To: design team
Subject: kick-off, automatic wet food feeder for cats

Owners of several cats can leave dry food out all day, but not wet food. We want a feeder that keeps wet meals cold and serves them warm to the right cat. We will build 10,000 a year on our own appliance line, so it must go together, and be repaired, with hand tools.

**What it does**
- Stores six meals of 85 g, two days' food, between 1 and 7 °C in a room at 25 °C.
- Presents a meal within 60 s of the call, warming not counted. The bowl takes two meals at once.
- Warms a meal to about 30 °C within 10 minutes.
- Tells the cats apart without collar tags, and weighs what is eaten to within 5 g.
- Keeps the bowl hygienic between washes.
- Lets everything that touches food come out for washing without tools.

**Limits**
- At most 340 mm wide and 440 mm high. At most 500 mm deep while the cat eats, without the adapter's plug.
- At most 6 kg, empty.
- A paw pressing with 30 N anywhere on the bowl must not tip the feeder.
- Nothing that moves within a cat's reach may push harder than 20 N. All drives stop when the owner opens the feeder.
- Supply: external 12 V adapter with a 5.5 x 2.5 mm barrel plug; nominal power 68 W.
- In a power cut it goes on serving for 5 hours.
- No screws, vents or leads visible from the front.
- Household appliance safety to IEC 60335-1; food contact to EC 1935/2004.

Materials, processes and suppliers are open. Please come back with a layout and a verdict on each point above.

The designer's answer:

**Getting paste out of a cold cell**

Wet food is a paste that sticks. Tipping a cell over the bowl would leave part of the meal behind, so I push it out. Each meal sits in a bottomless cell, 62 mm across and 31 mm deep, which holds 94 ml. The cells slide over a fixed stainless pan, and a plunger drives the meal through a hole in it.

With walls and seals a cell needs 69.4 mm of pitch. Six in a row take 416 mm, beyond the 340 mm limit. Two rows of three fit, but need two driven axes. A ring needs one, and on a 160 mm circle it has room for seven stations. I leave the seventh blank and park it over the outlet, so all stored meals lie on the cold side.

Each cell wears a silicone lip, bent 0.7 mm by the pan. An acetal ring under the pan ties it to the carousel, so that bend doesn't depend on the chassis. Carousel, seals and pan lift out as one tray.

Below the outlet a chute leads through the insulation and cooling space to the bowl. A gate closes its foot, or warm air would enter at every hour of the day. The gate swings 75° on a 76 mm arm, which moves its 80 mm blade 93 mm aside.

The plunger starts above the cells and stops 0.5 mm above the bowl's rim, a stroke of 118 mm. When the bowl then slides away, its rim strikes the meal off the silicone scraper. That stroke, standing above the lid, sets much of the height.

**Keeping it cold**

About 0.14 m² of 20 mm foam at 0.035 W/mK and 21 K lets in 5 W. Ice for two days would be 5 W x 48 h / 334 kJ/kg = 2.6 kg, too much of a 6 kg feeder. I choose a 40 mm, 38 W thermoelectric module. It draws heat from a 5 mm aluminium horseshoe under the pan and gives it to a finned extrusion with a 92 mm fan. At an estimated 0.4 K/W the sink runs 43 W x 0.4 = 17 K above the room.

Air enters underneath and leaves through 19 slots at the rear. Condensate runs down the liner's 1.2° floor to a drain and a tray that pulls out at the back.

**The bowl, and the paw on it**

A bowl fixed in front would need a moving cover of its own before it could be disinfected, so it rides in a drawer with 140 mm of travel. Two UV-C lamps shine on the shut bowl. Their return runs through the closed drawer's switch, and a rebate behind the drawer front blocks the light.

The stainless bowl sits on a 20 W foil heater. Warming 85 g by 25 K takes about 7.9 kJ, or 6.5 minutes plus losses. That leaves out conduction: the plunger leaves the meal 26 mm deep over a 45 °C heater, so it averages only about 21 °C after 10 minutes. The controller can fill the bowl early, shut drawer and gate, warm the meal and then present it.

A load cell carries cradle, heater and bowl. A 1 kg cell would resolve better, but a 30 N paw is 3.1 kg, so I take 5 kg. The drawer's floor, 2 mm under the cradle, is there to catch heavier loads such as the plunger's; whether it does so before the cell is overloaded has to be worked out.

With the drawer out, the bowl's front rim is 280 mm ahead of the axis, while the front feet end at 98 mm. The paw tips with 30 N x 0.182 m = 5.5 N m, against 4.5 kg x 9.81 x 0.098 = 4.3 N m. Feet alone fail. Two skids therefore drop from the drawer as it leaves the sill. With their front edges at 238 mm the paw makes 1.3 N m against about 10. They hang 2 mm clear of the floor, so the feeder nods before they land. Until then the two rear guide hooks hold the drawer down with about 60 N together.

**Four drives**

All use one frame of 12 V worm gearmotor, which locks itself and needs no brake.

- Carousel: 0.8 N m at 10 rpm through 16:64 teeth gives 3.2 N m before losses. I rate it at 2.5 N m, against an estimated seal drag of 1 N m.
- Gate: direct, 6 rpm, rated 0.5 N m from a 1 N m motor.
- Plunger: 150 rpm on a Tr8 x 2 screw gives 5 mm/s. At 20 to 30% efficiency, 0.1 N m makes 63 to 94 N. I rate it at 60 N, 20 kPa on the food, with a 90 N peak.
- Drawer: 50 rpm on an 8 mm pitch radius gives 42 mm/s. The motor could push 31 N, so the driver's current limit holds it to 15 N.

I keep the plunger's thrust out of the chassis as far as I can. Its tower stands on the insulated inner lid, which twists 7° under four hooks on the liner. Two beams lead the load to the front pair. While the food is in cell or chute, the force closes between lid and liner; what presses into the bowl also runs through drawer, base and chassis. The lid lifts out with the whole plunger, fed through spring contacts.

**A rim that slopes**

The dome's rim falls 20° to the front. This lets large level pieces out through a smaller mouth. The tray is 237 mm across and the mouth only 228 mm deep. The tray rises past the low front edge, shifts forward, and clears the high rear one. Magnets hold the dome with 15 N, and a reed switch cuts drives and lamps when it comes off.

A camera in the band below the dome dips 20°, to see both the cat's face and the served bowl.

**Making it**

At 10,000 a year nearly all the plastic is injection moulded. Tall faces get 0.6° of draft, and faces where steel shuts on steel generally 3°. Base and body shell are ABS, the band PC-ABS and the dome PC. The chassis and duct are ABS V0, and the cradle beside the heater is glass-filled PA6 V0. Liner, chute and carousel are PP; guides, hub and ram are acetal. Bowl and pan are drawn from 0.5 mm stainless, the seals round the food are pressed in silicone, and the insulation is steamed in shut moulds. Motors, fan, module, load cell, camera and lamps are bought.

**Leads and assembly**

All the main board's plugs are reached from below through a window in the deck. The base's leads hang in loops, so it is plugged before it closes. A flat cable rolls under the drawer.

The band goes on the shell, then the liner with its cold plate goes in from below. Foam, cooling stack, chassis and base follow. Chute, tray and lid drop in from above. The liner's screws need a 250 mm blade. Drives, fan and cooling parts come out again with screwdrivers and a puller. Glued in, battery, speaker and microphone couldn't be replaced with hand tools, so screwed clips hold them: one reaches over the battery in its bed, and two small ones keep speaker and microphone down in their seats. Heater and camera are glued, the one to its cradle and the other to its holder.

**Check**

- Six meals of 85 g, two in the bowl: met by volume, 94 ml a cell and about 200 ml in the bowl. How the second meal spreads is to be tested.
- 1 to 7 °C: to be tested. The plate alone may spread 4 K.
- 60 s: met at rated speeds. Gate 2 s, carousel at most 21 s, plunger 24 s, drawer 3 s: 50 s. If the meal is warmed first, the plunger returns meanwhile, and the drawer's second run out adds 3 s. On the battery's 8.4 V the drives run about 0.7 as fast and need 71 s: missed, until their rail is stepped up to 12 V.
- Warming: missed by the conduction sum; the meal must be spread to about 16 mm, or heated from the sides too.
- Recognition, 5 g weighing, bowl hygiene: to be tested.
- Washing without tools: missed for the gate. Its blade stays on its shaft and is wiped through the deck once the chute is out. Before release the blade must unclip from its arm by hand; at 80 mm it won't pass the 72 mm hole in the deck, so its way out has to be worked out. Bowl, tray, chute and scraper come off by hand.
- Size: met, 305 mm wide, 392 mm high, 445 mm deep with the drawer out.
- Mass: estimates run from 4.5 to 5.1 kg; to be weighed.
- Paw: met on the skids, with the 2 mm nod.
- Push under 20 N: the current limit is set for 15 N; the peak as the drawer meets a paw is to be tested. Stop on opening: met.
- 68 W: module 38, heater 20, fan 2, one drive 3.6, electronics 4.5. Together these would draw 68.1 W, so the controller switches the module off while a drive runs. The most is then 64.5 W. Even all four drives at once would draw less, 4 x 3.6 + 20 + 2 + 4.5 = 40.9 W, but the two lamps add 2 W, which makes 66.5 W. All this is before converter losses; to be measured.
- Five hours without mains: to be tested. The 8.4 V, 0.2 Ah pack allows 0.34 W on average, so the camera must sleep. Cooling stops as well: at 5 W the 0.51 kg of food warms from 4 to 7 °C in about 20 minutes. Cold storage is then missed; 5 hours need at least 0.27 kg of ice under the pan, which the model has no room for yet.
- Clean front: met, with slots and socket behind or underneath, screws underneath or inside, and leads inside.
- Hand tools: met. Battery, speaker and microphone come out from under their screwed clips. What stays glued is replaced with the part that carries it: the heater with cradle, load cell and flat cable, the camera with holder and vision board. Both sets are screwed in, their leads unplug, and they are to be stocked as spares. Whether the speaker buzzes in its seat without glue is to be tested.
- Both standards: to be tested.

None of the changes I ask for is in the model yet; it still has the gate's blade fixed to its arm.

Two fits worry me. The carousel's sensors accept about 1.3° of error, 1.8 mm at the cell, while the cell's lead-in gives the scraper 1.6 mm; its soft edge must bend over the rest. And at the chute's foot the scraper presses only 0.1 mm a side. Before release the scraper must widen by the chute's moulding tolerance, and the lead-in by that and 0.2 mm more.

design.py (build123d, millimetres) builds the pieces and their assembly, and ends with product, the parts list, where each made piece names the folder of its shop programs. Part 1 of 4:

FILE: design.py
"""Automatic wet food pet feeder: a cooled six-cell carousel, a plunger, a gated chute and a drawer with a warmed bowl."""

from functools import cache
from math import acos, asin, cos, degrees, hypot, pi, radians, sin, sqrt, tan

from build123d import *


# Mouldings
WALL, SHELL_WALL, THIN, RIB = 2.5, 2.7, 2, 1.5
DRAFT, FINE, SHUT_OFF = 1, 0.6, 3  # degrees, on short and on tall faces, and on the edges of windows where steel shuts on steel
CORNER, ROOT = 1, 0.6  # radii in inside corners: between walls, and at the roots of ribs
BOSS, PILOT, CLEAR = 6.2, 2.4, 3.3  # for 2.9 mm thread-forming screws
WELL, WELL_BORE = 11, 7  # hollow posts with a screw at the top
MAGNET_D, MAGNET_H, MAGNET_BOSS = 6, 2, 9.2
TIGHT = 0.05  # interference on shafts and rods
GLUED, PRESSED = 0.16, -0.09  # magnets' seats: glued in ABS, or pressed into acetal from above, onto a floor
MAGNET_FLOOR = 0.9

# Skin: tangent arcs from the base seam, as (radius, slope at its end)
RADIUS, SEAM, FOOT_H = 152.5, 69, 2
BARREL = 78
UPPER_ARCS = [(790, 9), (205, 31), (115, 80), (None, 90)]
LOWER_ARCS = [(78, 24), (30, 52), (49, 90)]
SEAM_GAP, LAP, LAP_PLAY, LAP_H, BAND_LAP = 0.4, 1.15, 0.3, 3.5, 2
TILT, BAND_Z, BAND_TOP = 20, 280, 296  # the band's two planes, by their heights on the axis
DOME_STEP, DOME_WALL = 0.8, 2.2
DOT_D, DOT_PITCH, DOT_Z = 13.5, 25, 317
WINDOW_D, PUPIL_D, CAMERA_Z, WINDOW_T, WINDOW_DEEP = 12.5, 6, 236, 0.8, 0.95
DRAWER_W, DRAWER_H, DRAWER_R, DRAWER_Z, DRAWER_GAP = 146, 41, 11, 36.5, 0.8

# Levels inside
BASE_FLOOR = FOOT_H + WALL
DECK = 60
DECK_TOP = DECK + WALL
BRIDGE = 88
BRIDGE_TOP = BRIDGE + WALL
FOAM_Z, LINER_Z = 112, 133
FLOOR = LINER_Z + THIN  # the islands and pins that carry the cold plate
PLATE_T, SHEET = 5, 0.5
PAN_Z = FLOOR + PLATE_T
PAN_TOP = PAN_Z + SHEET
CELL_Z, CELL_H = 142.5, 29
LID_Z, FLANGE, COVER = 172.5, 196, 200
FLANGE_TOP, COVER_TOP = FLANGE + THIN, COVER + WALL
TOWER = 327
TOWER_TOP = TOWER + 3.5


def polar(r, angle, centre=(0, 0)):
    return centre[0] + r * cos(radians(angle)), centre[1] + r * sin(radians(angle))


def pair(x, y):
    return [(-x, y), (x, y)]


# Axes
CELLS, CELL_D, PITCH_R = 6, 62, 80  # a cell holds one pouch of 85 g
STATIONS = CELLS + 1  # the blank one is parked over the outlet
STEP = 360 / STATIONS
OUTLET = (0, -PITCH_R)
GATE_ARM, GATE_BEARING, GATE_SWING, GATE_R = 76, 6, 75, 40
PIVOT = polar(GATE_ARM, GATE_BEARING, OUTLET)
STROKE, LEAD = 118, 2  # through cell and chute, down to the bowl's rim
TRAVEL, DOME_LIFT = 140, 150

# Gears and gearmotors
MODULE, PINION_TEETH, WHEEL_TEETH, PRESSURE, BACKLASH = 1, 16, 64, 20, 0.2
PINION_R, PINION_FACE, PINION_H, PINION_SEAT = MODULE * PINION_TEETH / 2, 9, 18, (5, 15)
SHAFT_D, SHAFT_FLAT, SHAFT_L = 6, 2.5, 18
MOTOR_HOLES = [(x, y) for x in (-9, 24) for y in (-9, 9)]  # four M3 on 33 x 18
MOTOR_PILOT, MOTOR_END, MOTOR_AXIS = 10, 62, -12.75
CAROUSEL_PINION = (MODULE * (PINION_TEETH + WHEEL_TEETH) / 2, 0)
RACK_X = -68
DRAWER_PINION = (RACK_X - PINION_R, -22)

# Base and chassis
FEET = pair(26, -91) + pair(94, 0) + pair(55, 76)
BASE_WELLS, BASE_WELL_TOP = pair(96, -38) + [(-82, 94), (96, 38)], 49
DECK_R = 148.5
DECK_WELLS = [(-100, -50), (110, -28)] + pair(64, 92)
BRIDGE_Y = 24
BRIDGE_POSTS = [(x, side * BRIDGE_Y) for x in (-16, 22, 80) for side in (-1, 1)]
VENT_W, VENT_PITCH = 4.6, 6.5
INLETS, INLET_R = [*range(-12, 17, 4), *range(60, 125, 4), *range(140, 193, 4)], (111, 127)
JACK_X, JACK_Z, JACK_Y = 10, 50, 150.6
PACK, PACK_AT = (26.5, 48.5, 17.5), (-86, 22, 9)
PACK_SCREWS, PACK_TOP = [(-84, -5.8), (-74, -5.8)], PACK_AT[2] + PACK[2]
SOUND_Z, SOUND_R, SPEAKER_BEARING, SPEAKER_D, MIC_BEARING, MIC_D = 90, 142, 50, 36, 127, 9.7
TRAY_X, TRAY_W, TRAY_Y, TRAY_Z, TRAY_H, TRAY_PULL = 90, 32, 54, 38, 18, 85
LAMPS, LAMP_Z = [(polar(49, a, OUTLET), turn) for a, turn in ((210, -70), (60, 180))], DECK_TOP + 8

# Drawer
CARRIER_W, CARRIER_Z, CARRIER_TOP, CARRIER_END = 62.4, 20.5, 48, 124
CARRIER_FLOOR, DRAWER_TOP = CARRIER_Z + THIN, CARRIER_TOP + THIN
RAIL_Z, RAIL_H, RAIL_IN, RAIL_START = 36, 8, 64.4, -122
GUIDE_Y, GUIDE_L, GUIDE_X = -72, 94, 77.5
HOOK_X, HOOK_Y, HOOK_L, HOOK_H = 70, 30, 14, RAIL_H + 0.3
GUIDE_HOLES = [(GUIDE_X, -16), (GUIDE_X, 16)]
GUIDE_SCREWS = [(side * x, GUIDE_Y + y) for side in (-1, 1) for x, y in GUIDE_HOLES]
FRONT_SCREWS, REAR_SCREWS = pair(50, -120), pair(50, -5)
SCREW_SPOT = 0.8  # their heads are sunk into the carrier, and pass over the sill
CELL_BAR, CELL_Y, CELL_BAR_Z = 12.7, 24, 24  # load cell 80 x 12.7 x 12.7, M4 at its free end and M5 at its fixed end
CELL_FREE, CELL_FIXED = [(0, CELL_Y - 35), (0, CELL_Y - 20)], [(0, CELL_Y + 20), (0, CELL_Y + 35)]
SCALE_GAP = 2  # all round the cradle and the bowl
CARRIER_RIBS, CARRIER_RIB_X, CARRIER_RIB_TOP = (CELL_Y - 43, CELL_Y + 49), 8.6, 46.5
CRADLE_Z, HEATER_D, HEATER_T, HEATER_BEARING = CARRIER_FLOOR + SCALE_GAP, 80, 1.5, 55
BOWL_Z, BOWL_R, BOWL_H = CRADLE_Z + THIN + HEATER_T, 60, 26
BOWL_LINE = [(0, 0), (48, 0), (56.2, BOWL_H - SHEET), (BOWL_R - 1.6, BOWL_H - SHEET), (BOWL_R + 2, BOWL_H - SHEET - 3.6)]
BOWL_BENDS = [10, 1.8, 1.5]
CATCH_PAN, CATCH_PAN_H, CATCH_PEGS = (-38, 38, -16, 100), 3.5, pair(25, 0)
DRAWER_MAGNET, REED_Z = (-50, 60), 11
RIBBON_X = (16, 27)
SKID_X, SKID_Y, SKID_Z, SKID_L, SKID_W, SKID_PIN, SKID_FOLD = CARRIER_W + 0.2, -92, 28, 26, 13, 4, 7  # hanging, it clears the floor by 2

# Cooling
COOLER, COOLER_W, MODULE_T = (0, 78), 40, 3.8
SINK_AT, SINK_W, SINK_L, SINK_H, SINK_BASE = (0, 85), 96, 90, 29, 5.5
FIN, FIN_PITCH, FINS = 1.1, 3.8, 12
BLOCK_H = FLOOR - FOAM_Z - MODULE_T
CLAMP_PITCH = 54
CLAMP_SCREWS = [(COOLER[0], COOLER[1] + s * CLAMP_PITCH / 2) for s in (-1, 1)]
PROBE_D, PROBE_L, PROBE_Z = 3, 10, 5
FAN_W, FAN_H, FAN_PITCH = 92, 15, 82.5  # 92 mm fan
FAN_HOLES = [(i * FAN_PITCH / 2, j * FAN_PITCH / 2) for i in (-1, 1) for j in (-1, 1)]
FAN_SCREWS = [(SINK_AT[0] + x, SINK_AT[1] + y) for x, y in FAN_HOLES]
DUCT_MOUTH, DUCT_SPRUE = 61, (0, 137)
PLATE_R, PLATE_EYE, PLATE_BAY = 112, 88, 41
PLATE_SCREWS, PLATE_PINS = pair(27.5, COOLER[1] - 16) + pair(27.5, COOLER[1] + 16), pair(66, -76) + pair(100, 0)
ISLAND_W, ISLAND_R, GASKET_T, GASKET_SET, STANDOFF_D = 68, 6, 2, 1.4, 6.9
SUMP_Z, FALL, DRAIN_BEARING = 131.5, 1.2, 38  # the liner's floor: its height on the axis, and its fall in degrees toward the drain
DRAIN, DRAIN_D, DRAIN_BORE = polar(112, DRAIN_BEARING), 9, 6

# Chamber
CHAMBER_R, FOAM_R, COLLAR_D = 119, 144.5, 20.5
CHUTE_END, CHUTE_WALL, CHUTE_GUIDE, CHUTE_RIM, KERB_TOP = 61, 1.5, 36.6, 38.8, PAN_Z - THIN
PAN_STEP, PAN_EYE, PAN_OUTLET = 4, 30.6, 64.4
PAN_LINE = [(0, PAN_STEP), (34, PAN_STEP), (42, 0), (118.3, 0), (118.45, 8)]
PAN_BENDS = [5, 5, 2]
DIMPLE_LINE, DIMPLE_BENDS = [(0, -1.6), (32.7, -1.6), (35.5, 0), (36.2, 0)], [1.5, 2]  # the outlet's edge is sunk down a 30 degree ramp, below the seals' lips
PAN_PEGS, PEG_D = [polar(26, a) for a in (-90, 40, 150)], 8
NECK_D, NECK_END, BARB, RING_T = 28, PAN_Z + 0.2, 0.7, 2.3
RING_Z = PAN_Z + PAN_STEP - 0.1 - RING_T
SLEEVE_H, LIP_SET = 5, 0.7  # of the silicone seals: their grip, and how far their lips are bent
HUB_Z, HUB_D, HUB_TOP = BRIDGE_TOP + 2.5, 16, 168.2
SPLINE_Z, SPLINE_D, SPLINE_R, SPLINE_W, SPLINE_KEYS, SPLINE_PLAY = 151, 12, 7.4, 3.5, (-90, 20, 160), 0.08
HUB_MAGNETS = [polar(24.5, 180 + STEP * k) for k in range(STATIONS)] + [(-16.5, 0)]
HALL_PITCH = 8.5  # a magnet switches both index sensors only while it stands midway between them
AXLE_D, AXLE_L, AXLE_SEAT = 8, 75, 8.5
SEAL_H, SEAL_GRIP = 4, 0.25
FRONT_POSTS, FRONT_POST_R = (-50, -130), 135.5
REAR_POSTS, REAR_POST_R, REAR_POST_TOP = (40, 140), 132, 268
BAND_POSTS, BAND_POST_R = (60, 120), 110
HARNESS, FRONT_WAY = 128, -115  # bearings of the two cable ways through the foam
CONTACTS, LID_PLUG = (0, 127.5), (22, 6, 1)  # a contact block: length, width, and the rim of its head

# Gate
GATE_Z, GATE_T, BLADE_T, GATE_RAMP = 55, 4, 2.5, 3
GATE_FACE, GATE_MOTOR_BEARING = DECK_TOP + 3.5, -130
VANE_R, VANE_ANGLE, VANE_T = 30, 18, 1.6
OPTO_PITCH, OPTO_W, OPTO_FLANGE, OPTO_FORK, OPTO_GAP, OPTO_H = 19, 6.3, 3.1, 11.9, 3.1, 10.8  # slotted switch TCST2103

# Inner lid and plunger
LID_R, COVER_R, LID_SKIRT = 118, 123.5, 3
LID_RIM = COVER - 1.2  # the gasket's collar lies on it
LID_LUGS, LUG_R, LUG_W, LID_TWIST = (-32, -148, 60, 115), 127.5, 12, 7  # a twist lock; the front pair takes the plunger's thrust
LID_TAB, NUB, DETENT = (-15, 29), (127, 20.5), polar(131.1, LID_LUGS[-1] + 10.4)
ROD_X, ROD_D, ROD_L, ROD_FLOAT = 26, 6, 140, 0.3
RODS = pair(ROD_X, OUTLET[1])
RAM_Z, RAM_H, RAM_END, RAM_D, RAM_WALL = 308, 14, LID_Z + 7, 17.1, 1.9
NUT_D, NUT_HOLES, NUT_SPOT, RAM_MAGNET, RAM_POST = 12, pair(12, 0), 0.5, (22, 14), 18.5
RAM_WAY = (-35.5, 35.5, OUTLET[1] - 12.5, OUTLET[1] + 21)
PISTON_D, SKIN_T, WELL_D, WELL_ROOF, SCRAPER_D = 55, 1.5, 65, 12.5, 63.8
TOWER_SCREWS = pair(47, OUTLET[1] - 8) + pair(47, OUTLET[1] + 24)
LID_SCREWS = pair(105, 0) + pair(50, 92)
BEAM_X, BEAM_YS, BEAM_H = 56, (-102, -38), 14
HANDLE_Y, HANDLE_PITCH, LEAD_X = -8, 96, 23
HANDLE_SCREWS = pair(HANDLE_PITCH / 2, HANDLE_Y)

# Band and dome
MOUTH_Y, MOUTH_A, MOUTH_B = -12, 127.5, 114
KEY_X, KEY_W, KEY_TOP = 14, 6, 338.2  # the peg that clocks the dome
CATCHES = pair(52, -130.5) + [(0, 113.2)]  # on the plane of the rim: three pairs of magnets, 5 N each
DOME_MAGNETS = CATCHES + [(0, -141.5)]  # the fourth shuts the reed switch on the vision board
CATCH_DEEP = 2.3
DOME_CONTACTS, DOME_PLUG = Pos(-68.3, -120.9) * Rot(0, 0, -32), (11, 3, 1.75)
HOLDER_SCREWS, HOLDER_POST, HOLDER_EAR, HOLDER_Z, HOLDER_BACK = pair(42, -130), 242, 232, 207, -124.7
CAMERA_W, CAMERA_H, CAMERA_DIP, CAMERA_POST = 8.5, 7, 20, 242  # upright and dipped, it sees from the pet's face down to the served bowl
BAFFLE_DEPTH, BAFFLE_SCREWS = 14, pair(DOT_PITCH / 2, 10.5)

# Boards: outline (x0, y0, x1, y1), screw holes, and sockets as (series, ways, x, y, angle)
BOARD_T = 1.6
SERIES = {"VH": (3.96, 0, 8.4, 16), "XH": (2.5, 2.4, 5.75, 9.8), "PH": (2, 1.9, 4.5, 8), "GH": (1.25, 3.2, 4.2, 7.3), "GHS": (1.25, 3.2, 7.2, 4.4)}  # JST: pitch, ends, mated depth and height; GHS is entered from the side
MAIN_AT, MAIN_OUTLINE, MAIN_HOLES = (-89, 38, 90), (-35, -42, 35, 42), pair(30, -37) + pair(30, 37)  # face down, over a window in the deck
MAIN_SOCKETS = {  # plugs are alike only where swapped leads do no harm
    "J1": ("VH", 2, -14, 35, 0), "J2": ("VH", 3, 16, 35, 0),
    "J3": ("XH", 3, 30.5, 26.5, 90), "J4": ("PH", 4, 30.5, 15, 90), "J5": ("PH", 6, 30.5, 0, 90), "J6": ("PH", 2, 30.5, -13, 90), "J7": ("PH", 3, 30.5, -21, 90),
    "J8": ("PH", 7, 15, -37, 0), "J9": ("PH", 8, -12, -37, 0),
    "J10": ("PH", 5, -30.5, -23, 90), "J11": ("PH", 6, -30.5, -5, 90), "J12": ("PH", 4, -30.5, 10, 90), "J13": ("XH", 4, -30.5, 23, 90),
    "J14": ("PH", 2, -12.3, -19, 90), "J15": ("XH", 2, 2, -37, 0),
}
INDEX_OUTLINE, INDEX_HOLES, INDEX_SOCKETS = (-50, -14, -13, 14), [(-36, -9.5), (-36, 9.5)], {"J1": ("GH", 6, -45, 0, 90)}
VISION_Y, VISION_OUTLINE, FLEX_X, FLEX_Z = -133.5, (-33, 0, 33, 35), -14, 234.5
VISION_SOCKETS = {"J1": ("GHS", 6, 27.5, 7.2, 90), "J2": ("GHS", 4, 27.5, 18, 90)}
LIGHT_OUTLINE, LIGHT_SOCKETS = (-33, -23, 33, 15), {"J1": ("GHS", 4, 0, -17.5, 270)}


# The skin

def skin_arcs(way):
    """The arcs above (1) or below (-1) the seam, as (centre r, centre h, radius, first and last slope); h runs away from the seam."""
    arcs, a = UPPER_ARCS if way > 0 else LOWER_ARCS, radians(FINE)
    slopes = [a] + [radians(end) for _, end in arcs]
    straight = BARREL if way > 0 else SEAM - FOOT_H - sum(r * (sin(v) - sin(u)) for (r, _), u, v in zip(arcs, slopes, slopes[1:]))
    r, h, out = RADIUS - straight * tan(a), straight, []
    for (radius, _), a, b in zip(arcs, slopes, slopes[1:]):
        radius = radius or r / cos(a)
        cr, ch = r - radius * cos(a), h - radius * sin(a)
        out.append((cr, ch, radius, a, b))
        r, h = cr + radius * cos(b), ch + radius * sin(b)
    return out


def skin_at(z, inset=0):
    """Radius and slope (degrees) of the skin, that far inside it, at a height on its arcs."""
    h = abs(z - SEAM)
    cr, ch, radius, *_ = next(c for c in skin_arcs(1 if z > SEAM else -1) if h <= c[1] + (c[2] - inset) * sin(c[4]))
    slope = asin((h - ch) / (radius - inset))
    return cr + (radius - inset) * cos(slope), degrees(slope)


@cache
def skin(way, inset=0):
    """The solid inside the upper (1) or lower (-1) skin; it runs on 10 past the seam."""
    arcs = [[(cr + (r - inset) * cos(u), SEAM + way * (ch + (r - inset) * sin(u))) for u in (a, (a + b) / 2, b)] for cr, ch, r, a, b in skin_arcs(way)]
    first, last, cut = arcs[0][0], arcs[-1][2], SEAM - way * 10
    with BuildPart(mode=Mode.PRIVATE) as body:
        with BuildSketch(Plane.XZ):
            with BuildLine():
                Polyline((0, last[1]), (0, cut), (first[0] + abs(first[1] - cut) * tan(radians(FINE)), cut), first)
                for points in arcs:
                    ThreePointArc(*points)
                if way < 0:
                    Line(last, (0, last[1]))
            make_face()
        revolve(axis=Axis.Z)
    return body.part


def slant(z):
    return Plane((0, 0, z)).rotated((TILT, 0, 0))


def on_slant(z, y):
    return z + y * tan(radians(TILT))


def above(plane):
    return plane * Solid.make_box(500, 500, 300, Plane((-250, -250, 0)))


def facing(angle):
    return Plane.XY.rotated((0, 0, angle))


def sloping(below=0):
    """The liner's floor, or a plane that far below it."""
    return Plane((0, 0, SUMP_Z - below), z_dir=(*polar(sin(radians(FALL)), DRAIN_BEARING), cos(radians(FALL))))


def front_plane(z, inset=0):
    """The plane that touches the skin at the front: z along the outward normal, y upward."""
    r, slope = skin_at(z, inset)
    return Plane((0, -r, z), (1, 0, 0), (0, -cos(radians(slope)), sin(radians(slope))))


def dot_planes():
    r, slope = skin_at(DOT_Z, DOME_STEP)
    hoop = r / cos(radians(slope))
    return [Plane(front_plane(DOT_Z, DOME_STEP).location * Pos(0, 0, -hoop) * Rot(0, k * degrees(asin(DOT_PITCH / hoop)), 0) * Pos(0, 0, hoop)) for k in (-1, 0, 1)]


def pad_z(r, angle):
    """Height at which a boss of the band stands on its lug in the shell."""
    return round(on_slant(BAND_Z, polar(r, angle)[1])) - 1


REAR = Plane((0, 0, 0), (-1, 0, 0), (0, 1, 0))  # seen from behind
RIM = slant(BAND_TOP)
ON_RIM = RIM.location.inverse()  # the dome's pieces are built on the plane of its rim
JACK, BUTTON = (REAR.location * Pos(x, JACK_Z, JACK_Y) * Rot(FINE, 0, 0) for x in (JACK_X, -JACK_X))
CAMERA = Plane(front_plane(CAMERA_Z).from_local_coords((0, -0.6, -2)), (1, 0, 0), (0, -cos(radians(CAMERA_DIP)), -sin(radians(CAMERA_DIP)))).offset(-CAMERA_H)
BAFFLE = front_plane(DOT_Z, DOME_STEP).offset(-BAFFLE_DEPTH)
LUGS = [(FRONT_POST_R, a) for a in FRONT_POSTS] + [(BAND_POST_R, a) for a in BAND_POSTS]
LINER_POSTS = [(polar(FRONT_POST_R, a), pad_z(FRONT_POST_R, a) - WALL) for a in FRONT_POSTS] + [(polar(REAR_POST_R, a), REAR_POST_TOP) for a in REAR_POSTS]
CAROUSEL_MOTOR = Pos(*CAROUSEL_PINION, BRIDGE)
GATE_MOTOR = Pos(*PIVOT, GATE_FACE) * Rot(0, 0, GATE_MOTOR_BEARING) * Rot(180, 0, 0)
# The ends of the gate's vane reach the two beams just as it is shut and open
GATE_OPTOS = [Pos(*polar(VANE_R, a, PIVOT), DECK_TOP) * Rot(0, 0, a) for a in (GATE_BEARING + VANE_ANGLE, GATE_BEARING - GATE_SWING - VANE_ANGLE)]
DRAWER_MOTOR = Pos(*DRAWER_PINION, DECK_TOP) * Rot(0, 0, -90) * Rot(180, 0, 0)
PLUNGER_MOTOR = Pos(*OUTLET, TOWER_TOP) * Rot(0, 0, 90) * Rot(180, 0, 0)
# A reed switch does not feel a magnet that faces its middle, so each lies off to one side
DRAWER_REEDS = [Pos(DRAWER_MAGNET[0], DRAWER_MAGNET[1] - out, REED_Z) * Rot(0, 0, -90) for out in (-9, TRAVEL + 9)]
PLUNGER_REED = Pos(RAM_MAGNET[0], OUTLET[1] + RAM_MAGNET[1] + 8, TOWER_TOP) * Rot(0, 0, -90)
REED_SCREW, REED_PEG, LAMP_SCREW = (-7, 7), (7, 7), (12, 0)
OPTO_PEG, OPTO_SCREW = pair(OPTO_PITCH / 2, 0)
SKIDS = [Plane((side * SKID_X, SKID_Y, SKID_Z), (0, *polar(1, 180 + SKID_FOLD)), (-side, 0, 0)) for side in (-1, 1)]
LAMP_PLACES = [Pos(*at, LAMP_Z) * Rot(0, 0, turn) for at, turn in LAMPS]
SPEAKER, MIC = (Rot(0, 0, a) * Pos(SOUND_R, 0, SOUND_Z) * Rot(0, 90, 0) for a in (SPEAKER_BEARING, MIC_BEARING))
# One clip bears on the flank of the speaker's rim, the other on top of the microphone
SOUND_CLIPS = [Rot(0, 0, SPEAKER_BEARING) * Pos(SOUND_R - 4, -22, SOUND_Z + 13.4), Rot(0, 0, MIC_BEARING) * Pos(SOUND_R - 2, -8.6, SOUND_Z + MIC_D / 2)]
MAIN = Pos(*MAIN_AT) * Rot(180, 0, 0) * Pos(0, 0, -BOARD_T)
INDEX = Pos(0, 0, BRIDGE_TOP)
VISION = REAR.location * Pos(0, HOLDER_Z + THIN, VISION_Y)
LIGHT = BAFFLE.offset(-BOARD_T).location


def spots(places, *points):
    """Where points of a placed part lie in plan."""
    return [tuple((place * Pos(*p)).position)[:2] for place in places for p in points]


# Features of mouldings: each adds to, or cuts from, the piece in hand

def drafted(sketch, root, tip, draft=DRAFT, plane=Plane.XY):
    """The sketch, drawn from the level root to the level tip and narrowing by the draft."""
    solids = [Solid.extrude_taper(f, (0, 0, abs(tip - root)), draft) if draft else Solid.extrude(f, (0, 0, abs(tip - root))) for f in sketch.faces()]
    return [plane.offset(root) * (s if tip > root else s.mirror(Plane.XY)) for s in solids]


def feature(solids, mode=Mode.ADD, inside=None):
    add([s for solid in solids for s in (solid & inside).solids()] if inside else solids, mode=mode)


def draw(sketch, root, tip, draft=DRAFT, plane=Plane.XY, **how):
    feature(drafted(sketch, root, tip, draft, plane), **how)


def cone(places, d0, z0, d1, z1, plane=Plane.XY, **how):
    (low, a), (high, b) = sorted([(z0, d0), (z1, d1)])
    solid = Solid.make_cylinder(a / 2, high - low) if a == b else Solid.make_cone(a / 2, b / 2, high - low)
    feature([plane * Pos(*p, low) * solid for p in places], **how)


def boss(places, d, root, tip, draft=FINE, **how):
    """Round bosses or cored pits of diameter d at the tip."""
    cone(places, d + 2 * abs(tip - root) * tan(radians(draft)), root, d, tip, **how)


def hole(places, d, z0, z1, **how):
    cone(places, d, z0, d, z1, mode=Mode.SUBTRACT, **how)


def lead_in(places, d, mouth, way, size=0.4, **how):
    cone(places, d + 2 * size, mouth, d - 0.4, mouth + way * (size + 0.2), mode=Mode.SUBTRACT, **how)


def pilot(places, mouth, end, d=PILOT):
    """Cored holes for thread-forming screws."""
    cone(places, d, mouth, d - 2 * abs(end - mouth) * tan(radians(FINE)), end, mode=Mode.SUBTRACT)
    lead_in(places, d, mouth, 1 if end > mouth else -1)


def round_end(solid, end, radius, axis=Axis.Z):
    """The solid with the edges of its lowest (0) or highest (-1) flat face rounded."""
    return solid.fillet(radius, solid.faces().filter_by(GeomType.PLANE).sort_by(axis)[end].edges())


def round_corners(piece, radius, where=lambda at: True):
    """Fillets the sharp inside corners of the piece in hand, as far as their middles lie where asked."""
    normals, corners = {}, []
    for face in piece.faces():
        for edge in (e for e in face.edges() if where(e @ 0.5)):
            normal = face.normal_at(edge @ 0.5)
            if normals.setdefault(edge, normal).cross(normal).dot(edge % 0.5) > 0.3:
                corners.append(edge)
    fillet(corners, radius)


def slab(x0, x1, y0, y1, root, tip, r=0, draft=DRAFT, plane=Plane.XY):
    with BuildSketch(mode=Mode.PRIVATE) as outline:
        with Locations(((x0 + x1) / 2, (y0 + y1) / 2)):
            RectangleRounded(abs(x1 - x0), abs(y1 - y0), r) if r else Rectangle(abs(x1 - x0), abs(y1 - y0))
    return drafted(outline.sketch, root, tip, draft, plane)[0]


def pad(*sizes, mode=Mode.ADD, inside=None, **more):
    """A drafted block or pocket, with the sizes of slab()."""
    feature([slab(*sizes, **more)], mode, inside)


def strips(lines, width, round_ends=False):
    with BuildSketch(mode=Mode.PRIVATE) as outline:
        for a, b in lines:
            run = Vector(*b) - Vector(*a)
            with Locations(Pos(Vector(*a) + run / 2) * Rot(0, 0, -run.get_signed_angle(Vector(1, 0), Vector(0, 0, 1)))):
                SlotCenterToCenter(run.length, width) if round_ends else Rectangle(run.length, width)
    return outline.sketch


def ribs(lines, root, tip, t=RIB, round_ends=False, **how):
    """Ribs, or slots, that are t thick at the tip."""
    width = t + 2 * abs(tip - root) * tan(radians(FINE))
    feature([s for line in lines for s in drafted(strips([line], width, round_ends), root, tip, FINE)], **how)


def well(places, root, seat, **how):
    """Hollow posts: the screw sits under the seat, and a collar over it locates the mating boss."""
    boss(places, WELL, root, seat + 1.5, **how)
    boss(places, WELL_BORE, root - WALL, seat - WALL, mode=Mode.SUBTRACT)
    boss(places, BOSS + 0.3, seat + 1.5, seat, draft=10, mode=Mode.SUBTRACT)
    hole(places, CLEAR, seat - WALL, seat)


def magnet_seat(places, mouth, way, fit=GLUED):
    hole(places, MAGNET_D + fit, mouth, mouth + way * MAGNET_H)
    lead_in(places, MAGNET_D + fit, mouth, way, 0.3)


def fork(x, y, gap, root, tip, half=2):
    """Two prongs that hold a lead which runs along Y."""
    ribs([((x + side * (gap + RIB) / 2, y - half), (x + side * (gap + RIB) / 2, y + half)) for side in (-1, 1)], root, tip)


def motor_seat(place, z0, z1):
    hole(spots([place], (0, 0)), MOTOR_PILOT + 0.2, z0, z1)
    hole(spots([place], *MOTOR_HOLES), 3.4, z0, z1)


def turned(*points, at=(0, 0), **how):
    """A body of revolution from its (r, z) outline."""
    outline = Face(Wire.make_polygon([(r, 0, z) for r, z in points]))
    feature([Pos(*at) * Solid.revolve(outline, 360, Axis.Z)], **how)


def spur(teeth):
    """Involute teeth, the first one on +X."""
    pitch = MODULE * teeth / 2
    base, root, tip = pitch * cos(radians(PRESSURE)), pitch - 1.25 * MODULE, pitch + MODULE
    involute = lambda r: tan(acos(min(base / r, 1))) - acos(min(base / r, 1))
    half = lambda r: degrees((pi * MODULE - BACKLASH) / (4 * pitch) + involute(pitch) - involute(r))
    start = max(base, root)
    with BuildSketch(mode=Mode.PRIVATE) as gear:
        with BuildLine():
            for a in (360 / teeth * k for k in range(teeth)):
                for side in (-1, 1):
                    ThreePointArc(*(polar(r, a + side * half(r)) for r in (start, pitch, tip)))
                    if start > root:
                        Line(polar(root, a + side * half(root)), polar(start, a + side * half(start)))
                Line(polar(tip, a - half(tip)), polar(tip, a + half(tip)))
                Line(polar(root, a + half(root)), polar(root, a + 360 / teeth - half(root)))
        make_face()
    return gear.sketch


def d_shape(d, flat):
    with BuildSketch(mode=Mode.PRIVATE) as outline:
        Circle(d / 2)
        with Locations((0, flat + d / 2)):
            Rectangle(d, d, mode=Mode.SUBTRACT)
    return outline.sketch


def d_seat(mouth, end):
    """Press seat for a gearmotor's 6 mm D shaft; the flat carries the torque."""
    draw(d_shape(SHAFT_D - TIGHT, SHAFT_FLAT - TIGHT / 2), mouth, end, 0, mode=Mode.SUBTRACT)


def pressed(line, radii):
    """A round pressing from the line of its outer face and the radii of its bends."""
    with BuildPart(mode=Mode.PRIVATE) as pressing:
        with BuildSketch(Plane.XZ):
            with BuildLine():
                FilletPolyline(*line, radius=radii)
                offset(amount=SHEET, side=Side.LEFT)
            make_face()
        revolve(axis=Axis.Z)
    return pressing.part


def drawer_outline(inset):
    with BuildSketch(mode=Mode.PRIVATE) as outline:
        with Locations((0, DRAWER_Z)):
            RectangleRounded(DRAWER_W - 2 * inset, DRAWER_H - 2 * inset, DRAWER_R - inset)
    return outline.sketch


def vents(xs, z0, z1):
    """Slots through the rear wall, drawn toward the rear slide."""
    slot = drafted(strips([((0, z0), (0, z1))], VENT_W, True), 2, -16, FINE, REAR)[0]
    feature([Pos(x, sqrt(RADIUS**2 - x**2)) * slot for x in xs], Mode.SUBTRACT)


# Outside

def make_base():
    with BuildPart() as base:
        add(skin(-1))
        add(skin(-1, WALL), mode=Mode.SUBTRACT)
        split(bisect_by=Plane.XY.offset(SEAM + LAP_H), keep=Keep.BOTTOM)
        lap = RADIUS - LAP - LAP_PLAY
        turned((lap, SEAM - SEAM_GAP / 2), (160, SEAM - SEAM_GAP / 2), (160, SEAM + 5), (lap - 0.1, SEAM + 5), mode=Mode.SUBTRACT)
        # Posts and ribs under the chassis and the guides
        wall, guide_top = skin(-1, 1.2), RAIL_Z - WALL
        ribs([(polar(144, a), polar(155, a)) for a in (-45, -15, 15, 145, 180, -160, -135)], 10, DECK, round_ends=True, inside=wall)
        ribs([((x, GUIDE_Y - 43), (x, GUIDE_Y + 43)) for x in (-67, 67)], FOOT_H, guide_top, round_ends=True, inside=wall)
        boss(GUIDE_SCREWS, BOSS, FOOT_H, guide_top, inside=wall)
        ribs([((x * 67 / GUIDE_X, y), (x, y)) for x, y in GUIDE_SCREWS], FOOT_H, guide_top - 2, inside=wall)
        round_corners(base, ROOT, lambda at: at.Z < DECK + 1)
        well(BASE_WELLS, BASE_FLOOR, BASE_WELL_TOP, inside=wall)
        round_corners(base, ROOT, lambda at: at.Z < BASE_WELL_TOP - 5)
        pilot(GUIDE_SCREWS, guide_top, guide_top - 9)
        boss(GUIDE_SCREWS, 3.6, FOOT_H, guide_top - 11, mode=Mode.SUBTRACT)
        # Ribs that run on from the sill and carry the folded skids
        ribs([((x, -126), (x, -106)) for x, _ in pair(SKID_X + THIN - RIB / 2, 0)], FOOT_H, CARRIER_Z, inside=wall)
        # Drawer opening, with a light-tight rebate behind the front
        with BuildPart(mode=Mode.PRIVATE) as frame:
            pad(-DRAWER_W / 2 - 4, DRAWER_W / 2 + 4, -160, -90, 0, DECK - 0.5)
            boss([(0, 0)], 256, DECK, 0, mode=Mode.SUBTRACT)
        feature([skin(-1, 1.5) - skin(-1, WALL + 1.5)], inside=frame.part)
        feature([drafted(drawer_outline(-0.2), 160, 110, FINE, Plane.XZ)[0] - skin(-1, WALL)], Mode.SUBTRACT)
        draw(drawer_outline(1.7), 160, 105, FINE, Plane.XZ, mode=Mode.SUBTRACT)
        # Seats of the two drawer switches
        boss(spots(DRAWER_REEDS, REED_SCREW), BOSS, BASE_FLOOR, REED_Z)
        pilot(spots(DRAWER_REEDS, REED_SCREW), REED_Z, FOOT_H + 1.4)
        boss(spots(DRAWER_REEDS, REED_PEG), 4, BASE_FLOOR, REED_Z)
        boss(spots(DRAWER_REEDS, REED_PEG), 2.9, REED_Z, REED_Z + 2.5)
        # Anchors of the drawer's flat cable
        for x in RIBBON_X:
            fork(x, 15, 1.8, BASE_FLOOR, BASE_FLOOR + 5)
        # Bed of the backup battery
        x, y, bed = PACK_AT
        ribs([((x - PACK[0] / 2 - 4, y + k), (x + PACK[0] / 2 + 4, y + k)) for k in (-15, 0, 15)], FOOT_H, bed + 8, inside=wall)
        round_corners(base, ROOT, lambda at: at.X < x + PACK[0] and abs(at.Y - y) < PACK[1] / 2 and at.Z < bed)
        pad(x - PACK[0] / 2 - 0.3, x + PACK[0] / 2 + 0.3, y - PACK[1] / 2, y + PACK[1] / 2, bed + 8, bed, mode=Mode.SUBTRACT)
        # A rib stops the battery at the rear; the posts of its clip stop it in front
        ribs([((x - 8, y + PACK[1] / 2 + 1.1), (x + 8, y + PACK[1] / 2 + 1.1))], FOOT_H, bed + 5, inside=wall)
        boss(PACK_SCREWS, BOSS, FOOT_H, PACK_TOP, inside=wall)
        pilot(PACK_SCREWS, PACK_TOP, PACK_TOP - 9)
        boss(PACK_SCREWS, 3.6, FOOT_H, PACK_TOP - 11, mode=Mode.SUBTRACT)
        # Power socket and feed button
        pad(-2 * JACK_X, 2 * JACK_X, JACK_Y - 2.4 - (JACK_Z - 30) * tan(radians(FINE)), 160, 30, DECK - 1, draft=FINE, inside=wall)
        for place in (JACK, BUTTON):
            boss([(0, 0)], 13, 4, 0, draft=10, plane=Plane(place), mode=Mode.SUBTRACT)
            hole([(0, 0)], 8.2, -4, 1, plane=Plane(place))
        # Window, finger notch, bearers and stop of the drip tray
        left, right = TRAY_X - TRAY_W / 2, TRAY_X + TRAY_W / 2
        ribs([((left - 4, y), (right + 4, y)) for y in (TRAY_Y + 8, TRAY_Y + 34)], FOOT_H, TRAY_Z + 6, inside=wall)
        ribs([((TRAY_X, TRAY_Y - 4), (TRAY_X, TRAY_Y + 8))], FOOT_H, TRAY_Z + 6, inside=wall)
        round_corners(base, ROOT, lambda at: at.X > left - 5 and at.Y > TRAY_Y - 5 and at.Z < TRAY_Z)
        pad(left - 0.3, right + 0.3, TRAY_Y, TRAY_Y + 40, TRAY_Z + TRAY_H, TRAY_Z, mode=Mode.SUBTRACT)
        pad(-right - 0.8, -left + 0.8, TRAY_Z - 0.6, TRAY_Z + TRAY_H + 0.8, 140, 100, 1, FINE, plane=REAR, mode=Mode.SUBTRACT)
        pad(-TRAY_X - 6, 11 - TRAY_X, TRAY_Z - 10, TRAY_Z + 4, 140, 95, 3, FINE, plane=REAR, mode=Mode.SUBTRACT)
        # Air inlets underneath, far from the outlet
        ribs([((k * VENT_PITCH, 40), (k * VENT_PITCH, 90)) for k in range(-5, 6)], FOOT_H, BASE_FLOOR, VENT_W, True, mode=Mode.SUBTRACT)
        ribs([[polar(r, a) for r in INLET_R] for a in INLETS], FOOT_H, 23, VENT_W, True, mode=Mode.SUBTRACT)
    return base.part


def make_shell():
    with BuildPart() as shell:
        add(skin(1))
        add(skin(1, SHELL_WALL), mode=Mode.SUBTRACT)
        wall = skin(1, 1.7)
        # Lugs for the band and bosses for the liner
        for r, a in LUGS:
            ribs([(polar(r, a), polar(r + 20, a))], pad_z(r, a) + 14, pad_z(r, a) - WALL, 10.2, True, inside=wall)
        posts = [polar(REAR_POST_R, a) for a in REAR_POSTS]
        boss(posts, BOSS, REAR_POST_TOP + 34, REAR_POST_TOP, inside=wall)
        ribs([(polar(REAR_POST_R, a), polar(REAR_POST_R + 12, a)) for a in REAR_POSTS], REAR_POST_TOP + 16, REAR_POST_TOP + 2, inside=wall)
        pilot(posts, REAR_POST_TOP, REAR_POST_TOP + 14)
        # Laps for the band and the base
        split(bisect_by=slant(BAND_Z + BAND_LAP), keep=Keep.BOTTOM)
        add(above(slant(BAND_Z - SEAM_GAP / 2)) - skin(1, LAP + LAP_PLAY), mode=Mode.SUBTRACT)
        split(bisect_by=Plane.XY.offset(SEAM + SEAM_GAP / 2), keep=Keep.TOP)
        boss([(0, 0)], 2 * (RADIUS - LAP) - 0.1, SEAM, SEAM + LAP_H, mode=Mode.SUBTRACT)
        for r, a in LUGS:
            z = pad_z(r, a)
            ribs([(polar(r, a), polar(max(skin_at(z + 8, SHELL_WALL)[0] - 4.3, r + 0.5), a))], z + 12, z, BOSS + 0.3, True, mode=Mode.SUBTRACT)
            hole([polar(r, a)], CLEAR, z - WALL, z)
        # Air outlet, and the slots of the speaker and the microphone
        vents([k * VENT_PITCH for k in range(-9, 10)], 78, 109)
        vents([k * VENT_PITCH for k in (-14, -13, -12, 12, 13, 14, 15, 16)], 78, 102)
    return shell.part


def upright(place, length, width, z, low, high):
    """A rectangle on a plane beside the rim's, drawn straight up and down as the band's mould opens."""
    face = RIM.location * place * Pos(0, 0, z) * Face.make_rect(length, width)
    return Pos(0, 0, low) * Solid.extrude(face, (0, 0, high - low))


def contact_pocket(more=0):
    length, width, rim = DOME_PLUG
    return upright(DOME_CONTACTS, length + 2 * rim + 0.8 + more, width + 2 * rim + 0.9 + more, -1 - more, 0, 3)


def make_band():
    with BuildPart() as band:
        add(skin(1))
        split(bisect_by=RIM, keep=Keep.BOTTOM)
        split(bisect_by=slant(BAND_Z + SEAM_GAP / 2), keep=Keep.TOP)
        add(round_end((skin(1, WALL) - above(RIM.offset(-WALL))).solid(), -1, WALL / 2), mode=Mode.SUBTRACT)
        add(skin(1, LAP) - above(slant(BAND_Z + BAND_LAP + 0.1)), mode=Mode.SUBTRACT)
        with BuildSketch(Plane.XY.offset(200)):
            with Locations((0, MOUTH_Y)):
                Ellipse(MOUTH_A, MOUTH_B)
        extrude(amount=150, mode=Mode.SUBTRACT)
        # Bosses under the ledge, and wells for the camera holder's screws
        under = skin(1, 1.5) - above(RIM.offset(-1))
        for at, z in [(polar(r, a), pad_z(r, a)) for r, a in LUGS]:
            ledge = on_slant(BAND_TOP, at[1])
            boss([at], BOSS, ledge + 2, z, inside=under)
            pilot([at], z, ledge - 2.2)
        boss(HOLDER_SCREWS, 10.2, HOLDER_POST + 10, HOLDER_POST, inside=under)
        boss(HOLDER_SCREWS, 6.6, HOLDER_POST + 10, HOLDER_POST + WALL, mode=Mode.SUBTRACT)
        hole(HOLDER_SCREWS, CLEAR, HOLDER_POST, HOLDER_POST + WALL)
        # Seats of the dome's magnets and contacts, and its peg
        for x, y, z in (RIM.from_local_coords((*at, MAGNET_H / 2 - CATCH_DEEP)) for at in CATCHES):
            boss([(x, y)], MAGNET_BOSS, z + 5, z - 6, inside=under & above(RIM.offset(-CATCH_DEEP - RIB)))
            boss([(x, y)], MAGNET_D + 0.5, z + 5, z - 3, inside=above(RIM.offset(-CATCH_DEEP)), mode=Mode.SUBTRACT)
        add([contact_pocket(), upright(DOME_CONTACTS, DOME_PLUG[0] + 0.6, DOME_PLUG[1] + 0.8, -1.75, -3, 3)], mode=Mode.SUBTRACT)
        pad(KEY_X - KEY_W / 2, KEY_X + KEY_W / 2, 101.7, 104.7, KEY_TOP - 6, KEY_TOP, 0.8, inside=above(RIM.offset(-1)))
        # Camera window, and the pupil that flares behind it
        boss([(0, 0)], WINDOW_D, 1, -WINDOW_DEEP, draft=10, plane=front_plane(CAMERA_Z), mode=Mode.SUBTRACT)
        cone([(0, 0)], 9.6, -WINDOW_DEEP, PUPIL_D - 1, -WINDOW_DEEP - 1.3, plane=front_plane(CAMERA_Z), mode=Mode.SUBTRACT)
        hole([(0, CAMERA_Z)], PUPIL_D, 140, 150, plane=Plane.XZ)
    return band.part


def finger_notch(more=0):
    return slab(-18 - more, 18 + more, 105, 135, 0, 5.5 + more, draft=SHUT_OFF)


def dome_moulding():
    with BuildPart(mode=Mode.PRIVATE) as dome:
        add(ON_RIM * skin(1, DOME_STEP))
        add(ON_RIM * skin(1, DOME_STEP + DOME_WALL), mode=Mode.SUBTRACT)
        split(bisect_by=Plane.XY.offset(SEAM_GAP), keep=Keep.TOP)
        # Notch at the rear, by which the dome is lifted off
        add(finger_notch(), mode=Mode.SUBTRACT)
    return dome.part


def make_dome():
    with BuildPart() as dome:
        add(dome_moulding())
        for plane in dot_planes():
            hole([(0, 0)], DOT_D, -5, 2, plane=Plane(ON_RIM * plane.location))
    return dome.part


def make_dome_frame():
    """Ring that is bonded into the dome's rim; it carries the magnets and the contact pads, and its lip stands in the band's mouth."""
    inside, (length, width, _) = ON_RIM * skin(1, DOME_STEP + DOME_WALL + 0.08), DOME_PLUG
    with BuildPart() as frame:
        add(inside)
        split(bisect_by=Plane.XY, keep=Keep.TOP)
        split(bisect_by=Plane.XY.offset(THIN + 3), keep=Keep.BOTTOM)
        rear = frame.part.bounding_box().max.Y
        recess = (ON_RIM * skin(1, DOME_STEP + DOME_WALL + 1.3) - above(Plane.XY.offset(THIN + 3))).faces().filter_by(GeomType.PLANE).sort_by(Axis.Z)[-1]
        extrude(recess, amount=-3, mode=Mode.SUBTRACT)
        with BuildSketch():
            with Locations((0, -14.5)):
                Ellipse(121, 116.5)
        extrude(amount=THIN, mode=Mode.SUBTRACT)
        with BuildSketch():
            with Locations((0, -13.25)):
                Ellipse(MOUTH_A - 0.35, 120.5)
                Ellipse(MOUTH_A - 0.35 - RIB, 120.5 - RIB, mode=Mode.SUBTRACT)
        extrude(amount=-2.4)
        chamfer(frame.edges().group_by(Axis.Z)[0].sort_by(SortBy.LENGTH)[-1], 0.6)
        # Land for the mould's gate, slot for the band's peg, and the seats
        pad(-5, 5, rear - 3, rear + 0.2, 0, THIN)
        pad(KEY_X - KEY_W / 2 - 0.25, KEY_X + KEY_W / 2 + 0.25, 107.6, 113.4, 0, THIN + 3, mode=Mode.SUBTRACT)
        boss(DOME_MAGNETS, MAGNET_BOSS, 1, MAGNET_H + 1.2, inside=inside)
        magnet_seat(DOME_MAGNETS, 0, 1)
        box(-length / 2 - 0.1, length / 2 + 0.1, -width / 2 - 0.1, width / 2 + 0.1, 0, THIN, plane=Plane(DOME_CONTACTS), mode=Mode.SUBTRACT)
    return frame.part


def make_dot():
    """Opal lens, flush with the dome."""
    r, flange = DOT_D / 2 - 0.05, DOT_D / 2 + 1.5
    with BuildPart() as dot:
        with BuildSketch(Plane.XZ):
            with BuildLine():
                RadiusArc((0, 0), (r, -0.14), 165)
                Polyline((r, -0.14), (r, -DOME_WALL - 0.2), (flange, -DOME_WALL - 0.28), (flange, -DOME_WALL - 1.4), (r - 1.3, -DOME_WALL - 1.4), (r - 1.5, -1.5), (0, -1.5), (0, 0))
            make_face()
        revolve(axis=Axis.Z)
    return dot.part


def baffle_room(more=0):
    """The dome's inside, against which the baffle's tubes end."""
    return BAFFLE.location.inverse() * skin(1, DOME_STEP + DOME_WALL + 0.08 + more)


def make_baffle():
    """Three black tubes between the light board and the lenses."""
    dots = [(k * DOT_PITCH, 0) for k in (-1, 0, 1)]
    with BuildPart() as baffle:
        pad(-DOT_PITCH - 12, DOT_PITCH + 12, -12, 15, 0, THIN, 8)
        boss(dots, 21.8, THIN, BAFFLE_DEPTH, inside=baffle_room())
        boss(dots, 18.6, 0, BAFFLE_DEPTH, mode=Mode.SUBTRACT)
        boss(BAFFLE_SCREWS, BOSS, THIN, 9.8)
        pilot(BAFFLE_SCREWS, 0, 8.6)
    return baffle.part


def make_window():
    with BuildPart() as window:
        with BuildSketch():
            Circle(WINDOW_D / 2 - 0.1)
        extrude(amount=WINDOW_T)
    return window.part


def make_lens_ring():
    """Foam ring between the camera and the band."""
    with BuildPart() as ring:
        with BuildSketch():
            Circle(5.2)
            Circle(2.7, mode=Mode.SUBTRACT)
        extrude(amount=1.5)
    return ring.part


def holder_rooms(more=0):
    """The trough's inside, its open front, and the board's grooves."""
    half, floor = VISION_OUTLINE[2] + more, HOLDER_Z + THIN - more
    return [slab(1.2 - half, half - 1.2, VISION_Y, HOLDER_BACK - RIB + more, HOLDER_EAR, floor, draft=FINE),
            slab(1.2 - half, half - 1.2, VISION_Y - 6, VISION_Y + 2, HOLDER_EAR, floor, draft=SHUT_OFF),
            slab(-half - 0.3, half + 0.3, VISION_Y - 0.3 - more, VISION_Y + BOARD_T + 0.3 + more, HOLDER_EAR, floor, draft=FINE)]


def holder_way(more=0):
    """Opening for the cables in the holder's left end."""
    half = VISION_OUTLINE[2]
    return slab(-half - 6, 2.9 - half, VISION_Y + 2.7 - more, HOLDER_BACK + 2, HOLDER_Z - 1, HOLDER_EAR - WALL + more, draft=SHUT_OFF)


def camera_taper(back, more=0):
    """The taper of the camera's post, from in front of it to that far behind the board's face."""
    half = CAMERA_W / 2 + 0.3 + (CAMERA_POST - HOLDER_Z) * tan(radians(SHUT_OFF)) - more
    return slab(-half, half, VISION_Y - 11, VISION_Y + back, HOLDER_Z, CAMERA_POST - more, draft=SHUT_OFF)

def make_holder():
    """Trough under the band's ledge, with two grooves for the vision board and a post for the camera; it is unscrewed from above."""
    half, floor, back = VISION_OUTLINE[2], HOLDER_Z + THIN, HOLDER_BACK
    with BuildPart() as holder:
        pad(-half - 3, half + 3, VISION_Y - 2, back, HOLDER_EAR, HOLDER_Z, draft=FINE)
        pad(-half - 3, half + 3, back - RIB, back, HOLDER_EAR, floor + VISION_OUTLINE[3], draft=FINE)
        for x, y in HOLDER_SCREWS:
            ribs([((x * (half + 1) / abs(x), y), (x, y))], HOLDER_EAR, HOLDER_EAR - WALL, 8, True)
        boss(HOLDER_SCREWS, BOSS, HOLDER_EAR, HOLDER_POST)
        pilot(HOLDER_SCREWS, HOLDER_POST, HOLDER_EAR + 1)
        add(holder_rooms() + [holder_way()], mode=Mode.SUBTRACT)
        round_corners(holder, ROOT, lambda at: at.Y > back - RIB - 0.5 and at.Z < HOLDER_EAR - 5)
        post = camera_taper(3) & slab(-8, 8, VISION_Y - 7, VISION_Y - 0.1, HOLDER_Z, CAMERA_POST, draft=FINE)
        add(post - (slab(-9, 9, VISION_Y - 9, VISION_Y - 2, HOLDER_Z, CAMERA_POST, draft=FINE) & above(CAMERA)))
    return holder.part


def make_battery_clip():
    """Reaches over the backup battery from two screws in front of it."""
    (left, y), (right, _) = PACK_SCREWS
    with BuildPart() as clip:
        pad(left - 3.5, right + 3.5, y - 3.7, y + 36, 0, WALL, 2)
        hole(PACK_SCREWS, CLEAR, 0, WALL)
    return clip.part


def make_drip_tray():
    """Takes the condensate; a finger under its lip draws it out at the rear."""
    left, right, top = TRAY_X - TRAY_W / 2, TRAY_X + TRAY_W / 2, TRAY_Z + TRAY_H
    with BuildPart() as tray:
        pad(left, right, TRAY_Y, 160, top, TRAY_Z, 3, inside=skin(-1))
        behind = skin_at(TRAY_Z - 4.5)[0] - 1.3
        pad(TRAY_X - 9, TRAY_X + 4, TRAY_Y, 160, TRAY_Z, TRAY_Z - 4.5, inside=skin(-1) - Solid.make_cone(behind + 0.7, behind - 0.1, TRAY_Z + 1))
        pad(left + 1.6, right - 1.6, TRAY_Y + 1.6, 160, top, TRAY_Z + 1.6, 1.5, inside=skin(-1, 1.6), mode=Mode.SUBTRACT)
    return tray.part


# Drawer

def make_drawer_front():
    web = 4.9
    with BuildPart() as front:
        draw(drawer_outline(DRAWER_GAP - 0.25), 110, 160, FINE, Plane.XZ, inside=skin(-1) - skin(-1, WALL - 0.08))
        # Two channels that are screwed between the carrier and the cover
        with BuildSketch(mode=Mode.PRIVATE) as brackets:
            for x, _ in FRONT_SCREWS:
                with Locations((x, CARRIER_FLOOR + RIB / 2)):
                    Rectangle(2 * (web + THIN / 2), RIB + 0.2)
                with Locations([(x + k, CARRIER_FLOOR + 7.5) for k in (-web, web)]):
                    Rectangle(THIN, 14)
        draw(brackets.sketch, 144, -FRONT_SCREWS[0][1] - 6, FINE, Plane.XZ, inside=skin(-1, 1.2))
        cone(FRONT_SCREWS, 7, CARRIER_FLOOR, 7, CARRIER_FLOOR + RIB)
        hole(FRONT_SCREWS, CLEAR, CARRIER_FLOOR - 1, CARRIER_FLOOR + 4)
    return front.part


def rack_outline():
    """The left rail, with module 1 rack teeth; a gap faces the pinion."""
    pitch, flank = pi * MODULE, tan(radians(PRESSURE)) * MODULE
    root, tip, half = RACK_X + 1.25 * MODULE, RACK_X - MODULE, (pitch - BACKLASH) / 4
    middles = [DRAWER_PINION[1] + (k + 0.5) * pitch for k in range(-2, round(TRAVEL / pitch) + 1)]
    teeth = [p for y in middles for p in ((root, y - half - 1.25 * flank), (tip, y - half + flank), (tip, y + half - flank), (root, y + half + 1.25 * flank))]
    with BuildSketch(mode=Mode.PRIVATE) as outline:
        Polygon((-RAIL_IN, RAIL_START), (-RAIL_IN, CARRIER_END - 2), (root, CARRIER_END - 2), *teeth[::-1], (root, RAIL_START), align=None)
    return outline.sketch


def carrier_room(more=0):
    half = CARRIER_W - 2.3 + more
    return slab(-half, half, -170, CARRIER_END - 2.3 + more, CARRIER_TOP, CARRIER_FLOOR - more, 2, FINE)


def carrier_nose(more=0):
    return skin(-1, WALL + 0.3 + more)


def make_carrier():
    """Tray with two rails and the rack."""
    inner, stop = CARRIER_W - 2.6, GUIDE_Y + HOOK_Y + HOOK_L / 2 + TRAVEL
    with BuildPart() as carrier:
        feature([round_end(slab(-CARRIER_W, CARRIER_W, -160, CARRIER_END, RAIL_Z, CARRIER_Z, 4, FINE), 0, CORNER + THIN)], inside=carrier_nose())
        nose = skin_at(RAIL_Z, WALL + 0.4)[0]
        pad(-CARRIER_W, CARRIER_W, -160, CARRIER_END, RAIL_Z, CARRIER_TOP, 4, FINE, inside=Solid.make_cone(nose, nose - 0.3, 20, Plane.XY.offset(RAIL_Z)))
        add(carrier_room(), mode=Mode.SUBTRACT)
        pad(-inner + 6, inner - 6, CELL_Y + 52, CARRIER_END - 8, CARRIER_FLOOR, CARRIER_Z, 6, mode=Mode.SUBTRACT)
        draw(rack_outline(), RAIL_Z, RAIL_Z + RAIL_H, FINE)
        pad(RAIL_IN, -RACK_X - 1.25 * MODULE, RAIL_START, CARRIER_END - 2, RAIL_Z, RAIL_Z + RAIL_H, draft=FINE)
        for side in (-1, 1):
            pad(side * (CARRIER_W - 1), side * (RAIL_IN + 1), RAIL_START + 1, CARRIER_END - 5, RAIL_Z, RAIL_Z + WALL)
            pad(side * (RAIL_IN + 0.2), side * (RAIL_IN + 2.1), stop, stop + 8, RAIL_Z + RAIL_H, RAIL_Z + RAIL_H + 3)
        # Seat of the load cell between deep ribs; the floor under the cradle stops an overload
        (front, rear), low = CARRIER_RIBS, CELL_BAR_Z + CELL_BAR - SCALE_GAP
        middle, thick, beams = CELL_Y - 9, 2.2, (-CARRIER_RIB_X, CARRIER_RIB_X)
        for lines, top in (([pair(inner + 0.8, front), *[((x, front), (x, CELL_Y)) for x in beams]], low),
                           ([pair(inner + 0.8, rear), *[((x, middle - thick / 2), (x, rear)) for x in beams]], CARRIER_RIB_TOP),
                           ([((side * CARRIER_RIB_X, middle), (side * (inner + 0.8), middle)) for side in (-1, 1)], CARRIER_RIB_TOP - 2)):
            ribs(lines, CARRIER_FLOOR, top, thick - 2 * (top - CARRIER_FLOOR) * tan(radians(FINE)))
        round_corners(carrier, CORNER, lambda at: abs(at.X) < CARRIER_W - 1 and at.Z < low - 0.1)
        round_corners(carrier, ROOT, lambda at: abs(at.Z - RAIL_Z - WALL) < 0.01 and abs(at.Y) < 2)
        pad(-CARRIER_RIB_X, CARRIER_RIB_X, CELL_Y + 15, CELL_Y + 40, CARRIER_FLOOR, CELL_BAR_Z)
        # Forks that hold the flat cable and bear the catch pan, and the switches' magnet
        for x in (*RIBBON_X, -RIBBON_X[1]):
            fork(x, rear, 1.8, CARRIER_RIB_TOP, DRAWER_TOP, 0.8)
        hole(CELL_FIXED, 5.5, CARRIER_Z, CELL_BAR_Z)
        hole(CELL_FIXED, 10, CARRIER_Z, CELL_BAR_Z - WALL)
        hole(FRONT_SCREWS + REAR_SCREWS, CLEAR, CARRIER_Z, CARRIER_FLOOR)
        boss(FRONT_SCREWS + REAR_SCREWS, BOSS, CARRIER_Z, CARRIER_Z + SCREW_SPOT, DRAFT, mode=Mode.SUBTRACT)
        boss([DRAWER_MAGNET], MAGNET_BOSS, CARRIER_FLOOR, CARRIER_FLOOR + 1.4)
        magnet_seat([DRAWER_MAGNET], CARRIER_Z, 1)
        for plane in SKIDS:
            hole([(0, 0)], SKID_PIN + 0.2, 0, 4, plane=plane)
    return carrier.part


def make_skid():
    """Leg under the served bowl, against a paw. It drops by its weight as it leaves the sill, which folds it again; its flat sole keeps it upright under load."""
    with BuildPart() as skid:
        with BuildSketch() as outline:
            Polygon((0, -4), (SKID_L, -SKID_W / 2), (SKID_L, SKID_W / 2), (0, 4), align=None)
            fillet(outline.vertices().group_by(Axis.X)[-1], 1)
            Circle(4.5)
        extrude(amount=-THIN)
        turned((0, 0), (SKID_PIN / 2, 0), (SKID_PIN / 2, 5), (SKID_PIN / 2 - 0.5, 5.5), (0, 5.5))
    return skid.part


def make_drawer_cover():
    """Deck round the bowl."""
    with BuildPart() as cover:
        pad(-CARRIER_W + 0.2, CARRIER_W - 0.2, -160, 12, CARRIER_TOP, DRAWER_TOP, 3, inside=Solid.make_cylinder(skin_at(CARRIER_TOP, WALL + 0.2)[0], 60))
        boss([OUTLET], 2 * BOWL_R - 2, CARRIER_TOP, CARRIER_TOP - 3)
        boss([OUTLET], 2 * BOWL_R - 5.4, DRAWER_TOP, CARRIER_TOP - 3, mode=Mode.SUBTRACT)
        hole(CATCH_PEGS, 4.4, CARRIER_TOP, DRAWER_TOP)
        for places, z in ((FRONT_SCREWS, CARRIER_FLOOR + RIB), (REAR_SCREWS, CARRIER_FLOOR)):
            boss(places, BOSS, CARRIER_TOP, z)
            pilot(places, z, z + 14)
    return cover.part


def make_catch_pan():
    """Lies over the scale, and under the chute while the drawer is out; it lifts off its two holes for washing."""
    x0, x1, y0, y1 = CATCH_PAN
    with BuildPart() as pan:
        pad(x0, x1, y0, y1, CATCH_PAN_H, 0, 6, 10)
        pad(x0 + 1.2, x1 - 1.2, y0 + 1.2, y1 - 1.2, CATCH_PAN_H, 1.2, 4.8, 10, mode=Mode.SUBTRACT)
        boss(CATCH_PEGS, 3.6, 0, -1.2, draft=10)
    return pan.part


def make_cradle():
    """Cup for the heater and the bowl, on a flared arm that is screwed to the load cell; the arm's ribs run on round the cup's rim."""
    arm = CELL_BAR_Z + CELL_BAR - CRADLE_Z
    top, end, rim = arm + WALL, CELL_Y - 15 - OUTLET[1], 57.5
    low, high = (CARRIER_TOP - k - SCALE_GAP - CRADLE_Z for k in (3, 0))  # under the cover's ring, and under its deck
    with BuildPart(mode=Mode.PRIVATE) as collar:
        turned((0, 0), (48.9, 0), (54.9, arm), (rim, arm), (rim - 0.15, low), (0, low))
        round_corners(collar, CORNER)
    with BuildPart() as cradle:
        turned((0, 0), (48.9, 0), (54.9, arm), (54.9, top), (0, top))
        feature([collar.part], inside=slab(-60, 60, -10, 60, arm - THIN, low))
        with BuildSketch(Plane.XY.offset(arm)):
            Polygon((-37, 42), (37, 42), (13, end), (-13, end), align=None)
        extrude(amount=WALL)
        beams = [((side * x0, y0), (side * x1, end - 2)) for side in (-1, 1) for x0, y0, x1 in ((34, 43, 11.3), (6.2, 52, 6.2))]
        ribs(beams, top, high, THIN)
        boss([(0, 0)], 2 * (BOWL_R + 1), high + 1, low, mode=Mode.SUBTRACT)
        turned((0, THIN), (47, THIN), (52.7, top), (54.5, top), (54.6, low), (0, low), mode=Mode.SUBTRACT)
        round_corners(cradle, CORNER, lambda at: at.Z < THIN + 0.1)
        round_corners(cradle, ROOT, lambda at: abs(at.Z - top) < 0.01 and at.Y > 0)
        hole([(x, y - OUTLET[1]) for x, y in CELL_FREE], 4.5, arm, top)
        boss([polar(47, HEATER_BEARING)], 8, top, 0, mode=Mode.SUBTRACT)
    return cradle.part


def make_bowl():
    """Its rim is turned down before it is trimmed, so that no tongue meets the cut edge."""
    with BuildPart() as bowl:
        add(pressed(BOWL_LINE, BOWL_BENDS))
        cone([(0, 0)], 2 * BOWL_R, -1, 2 * BOWL_R, BOWL_H + 1, mode=Mode.INTERSECT)
    return bowl.part
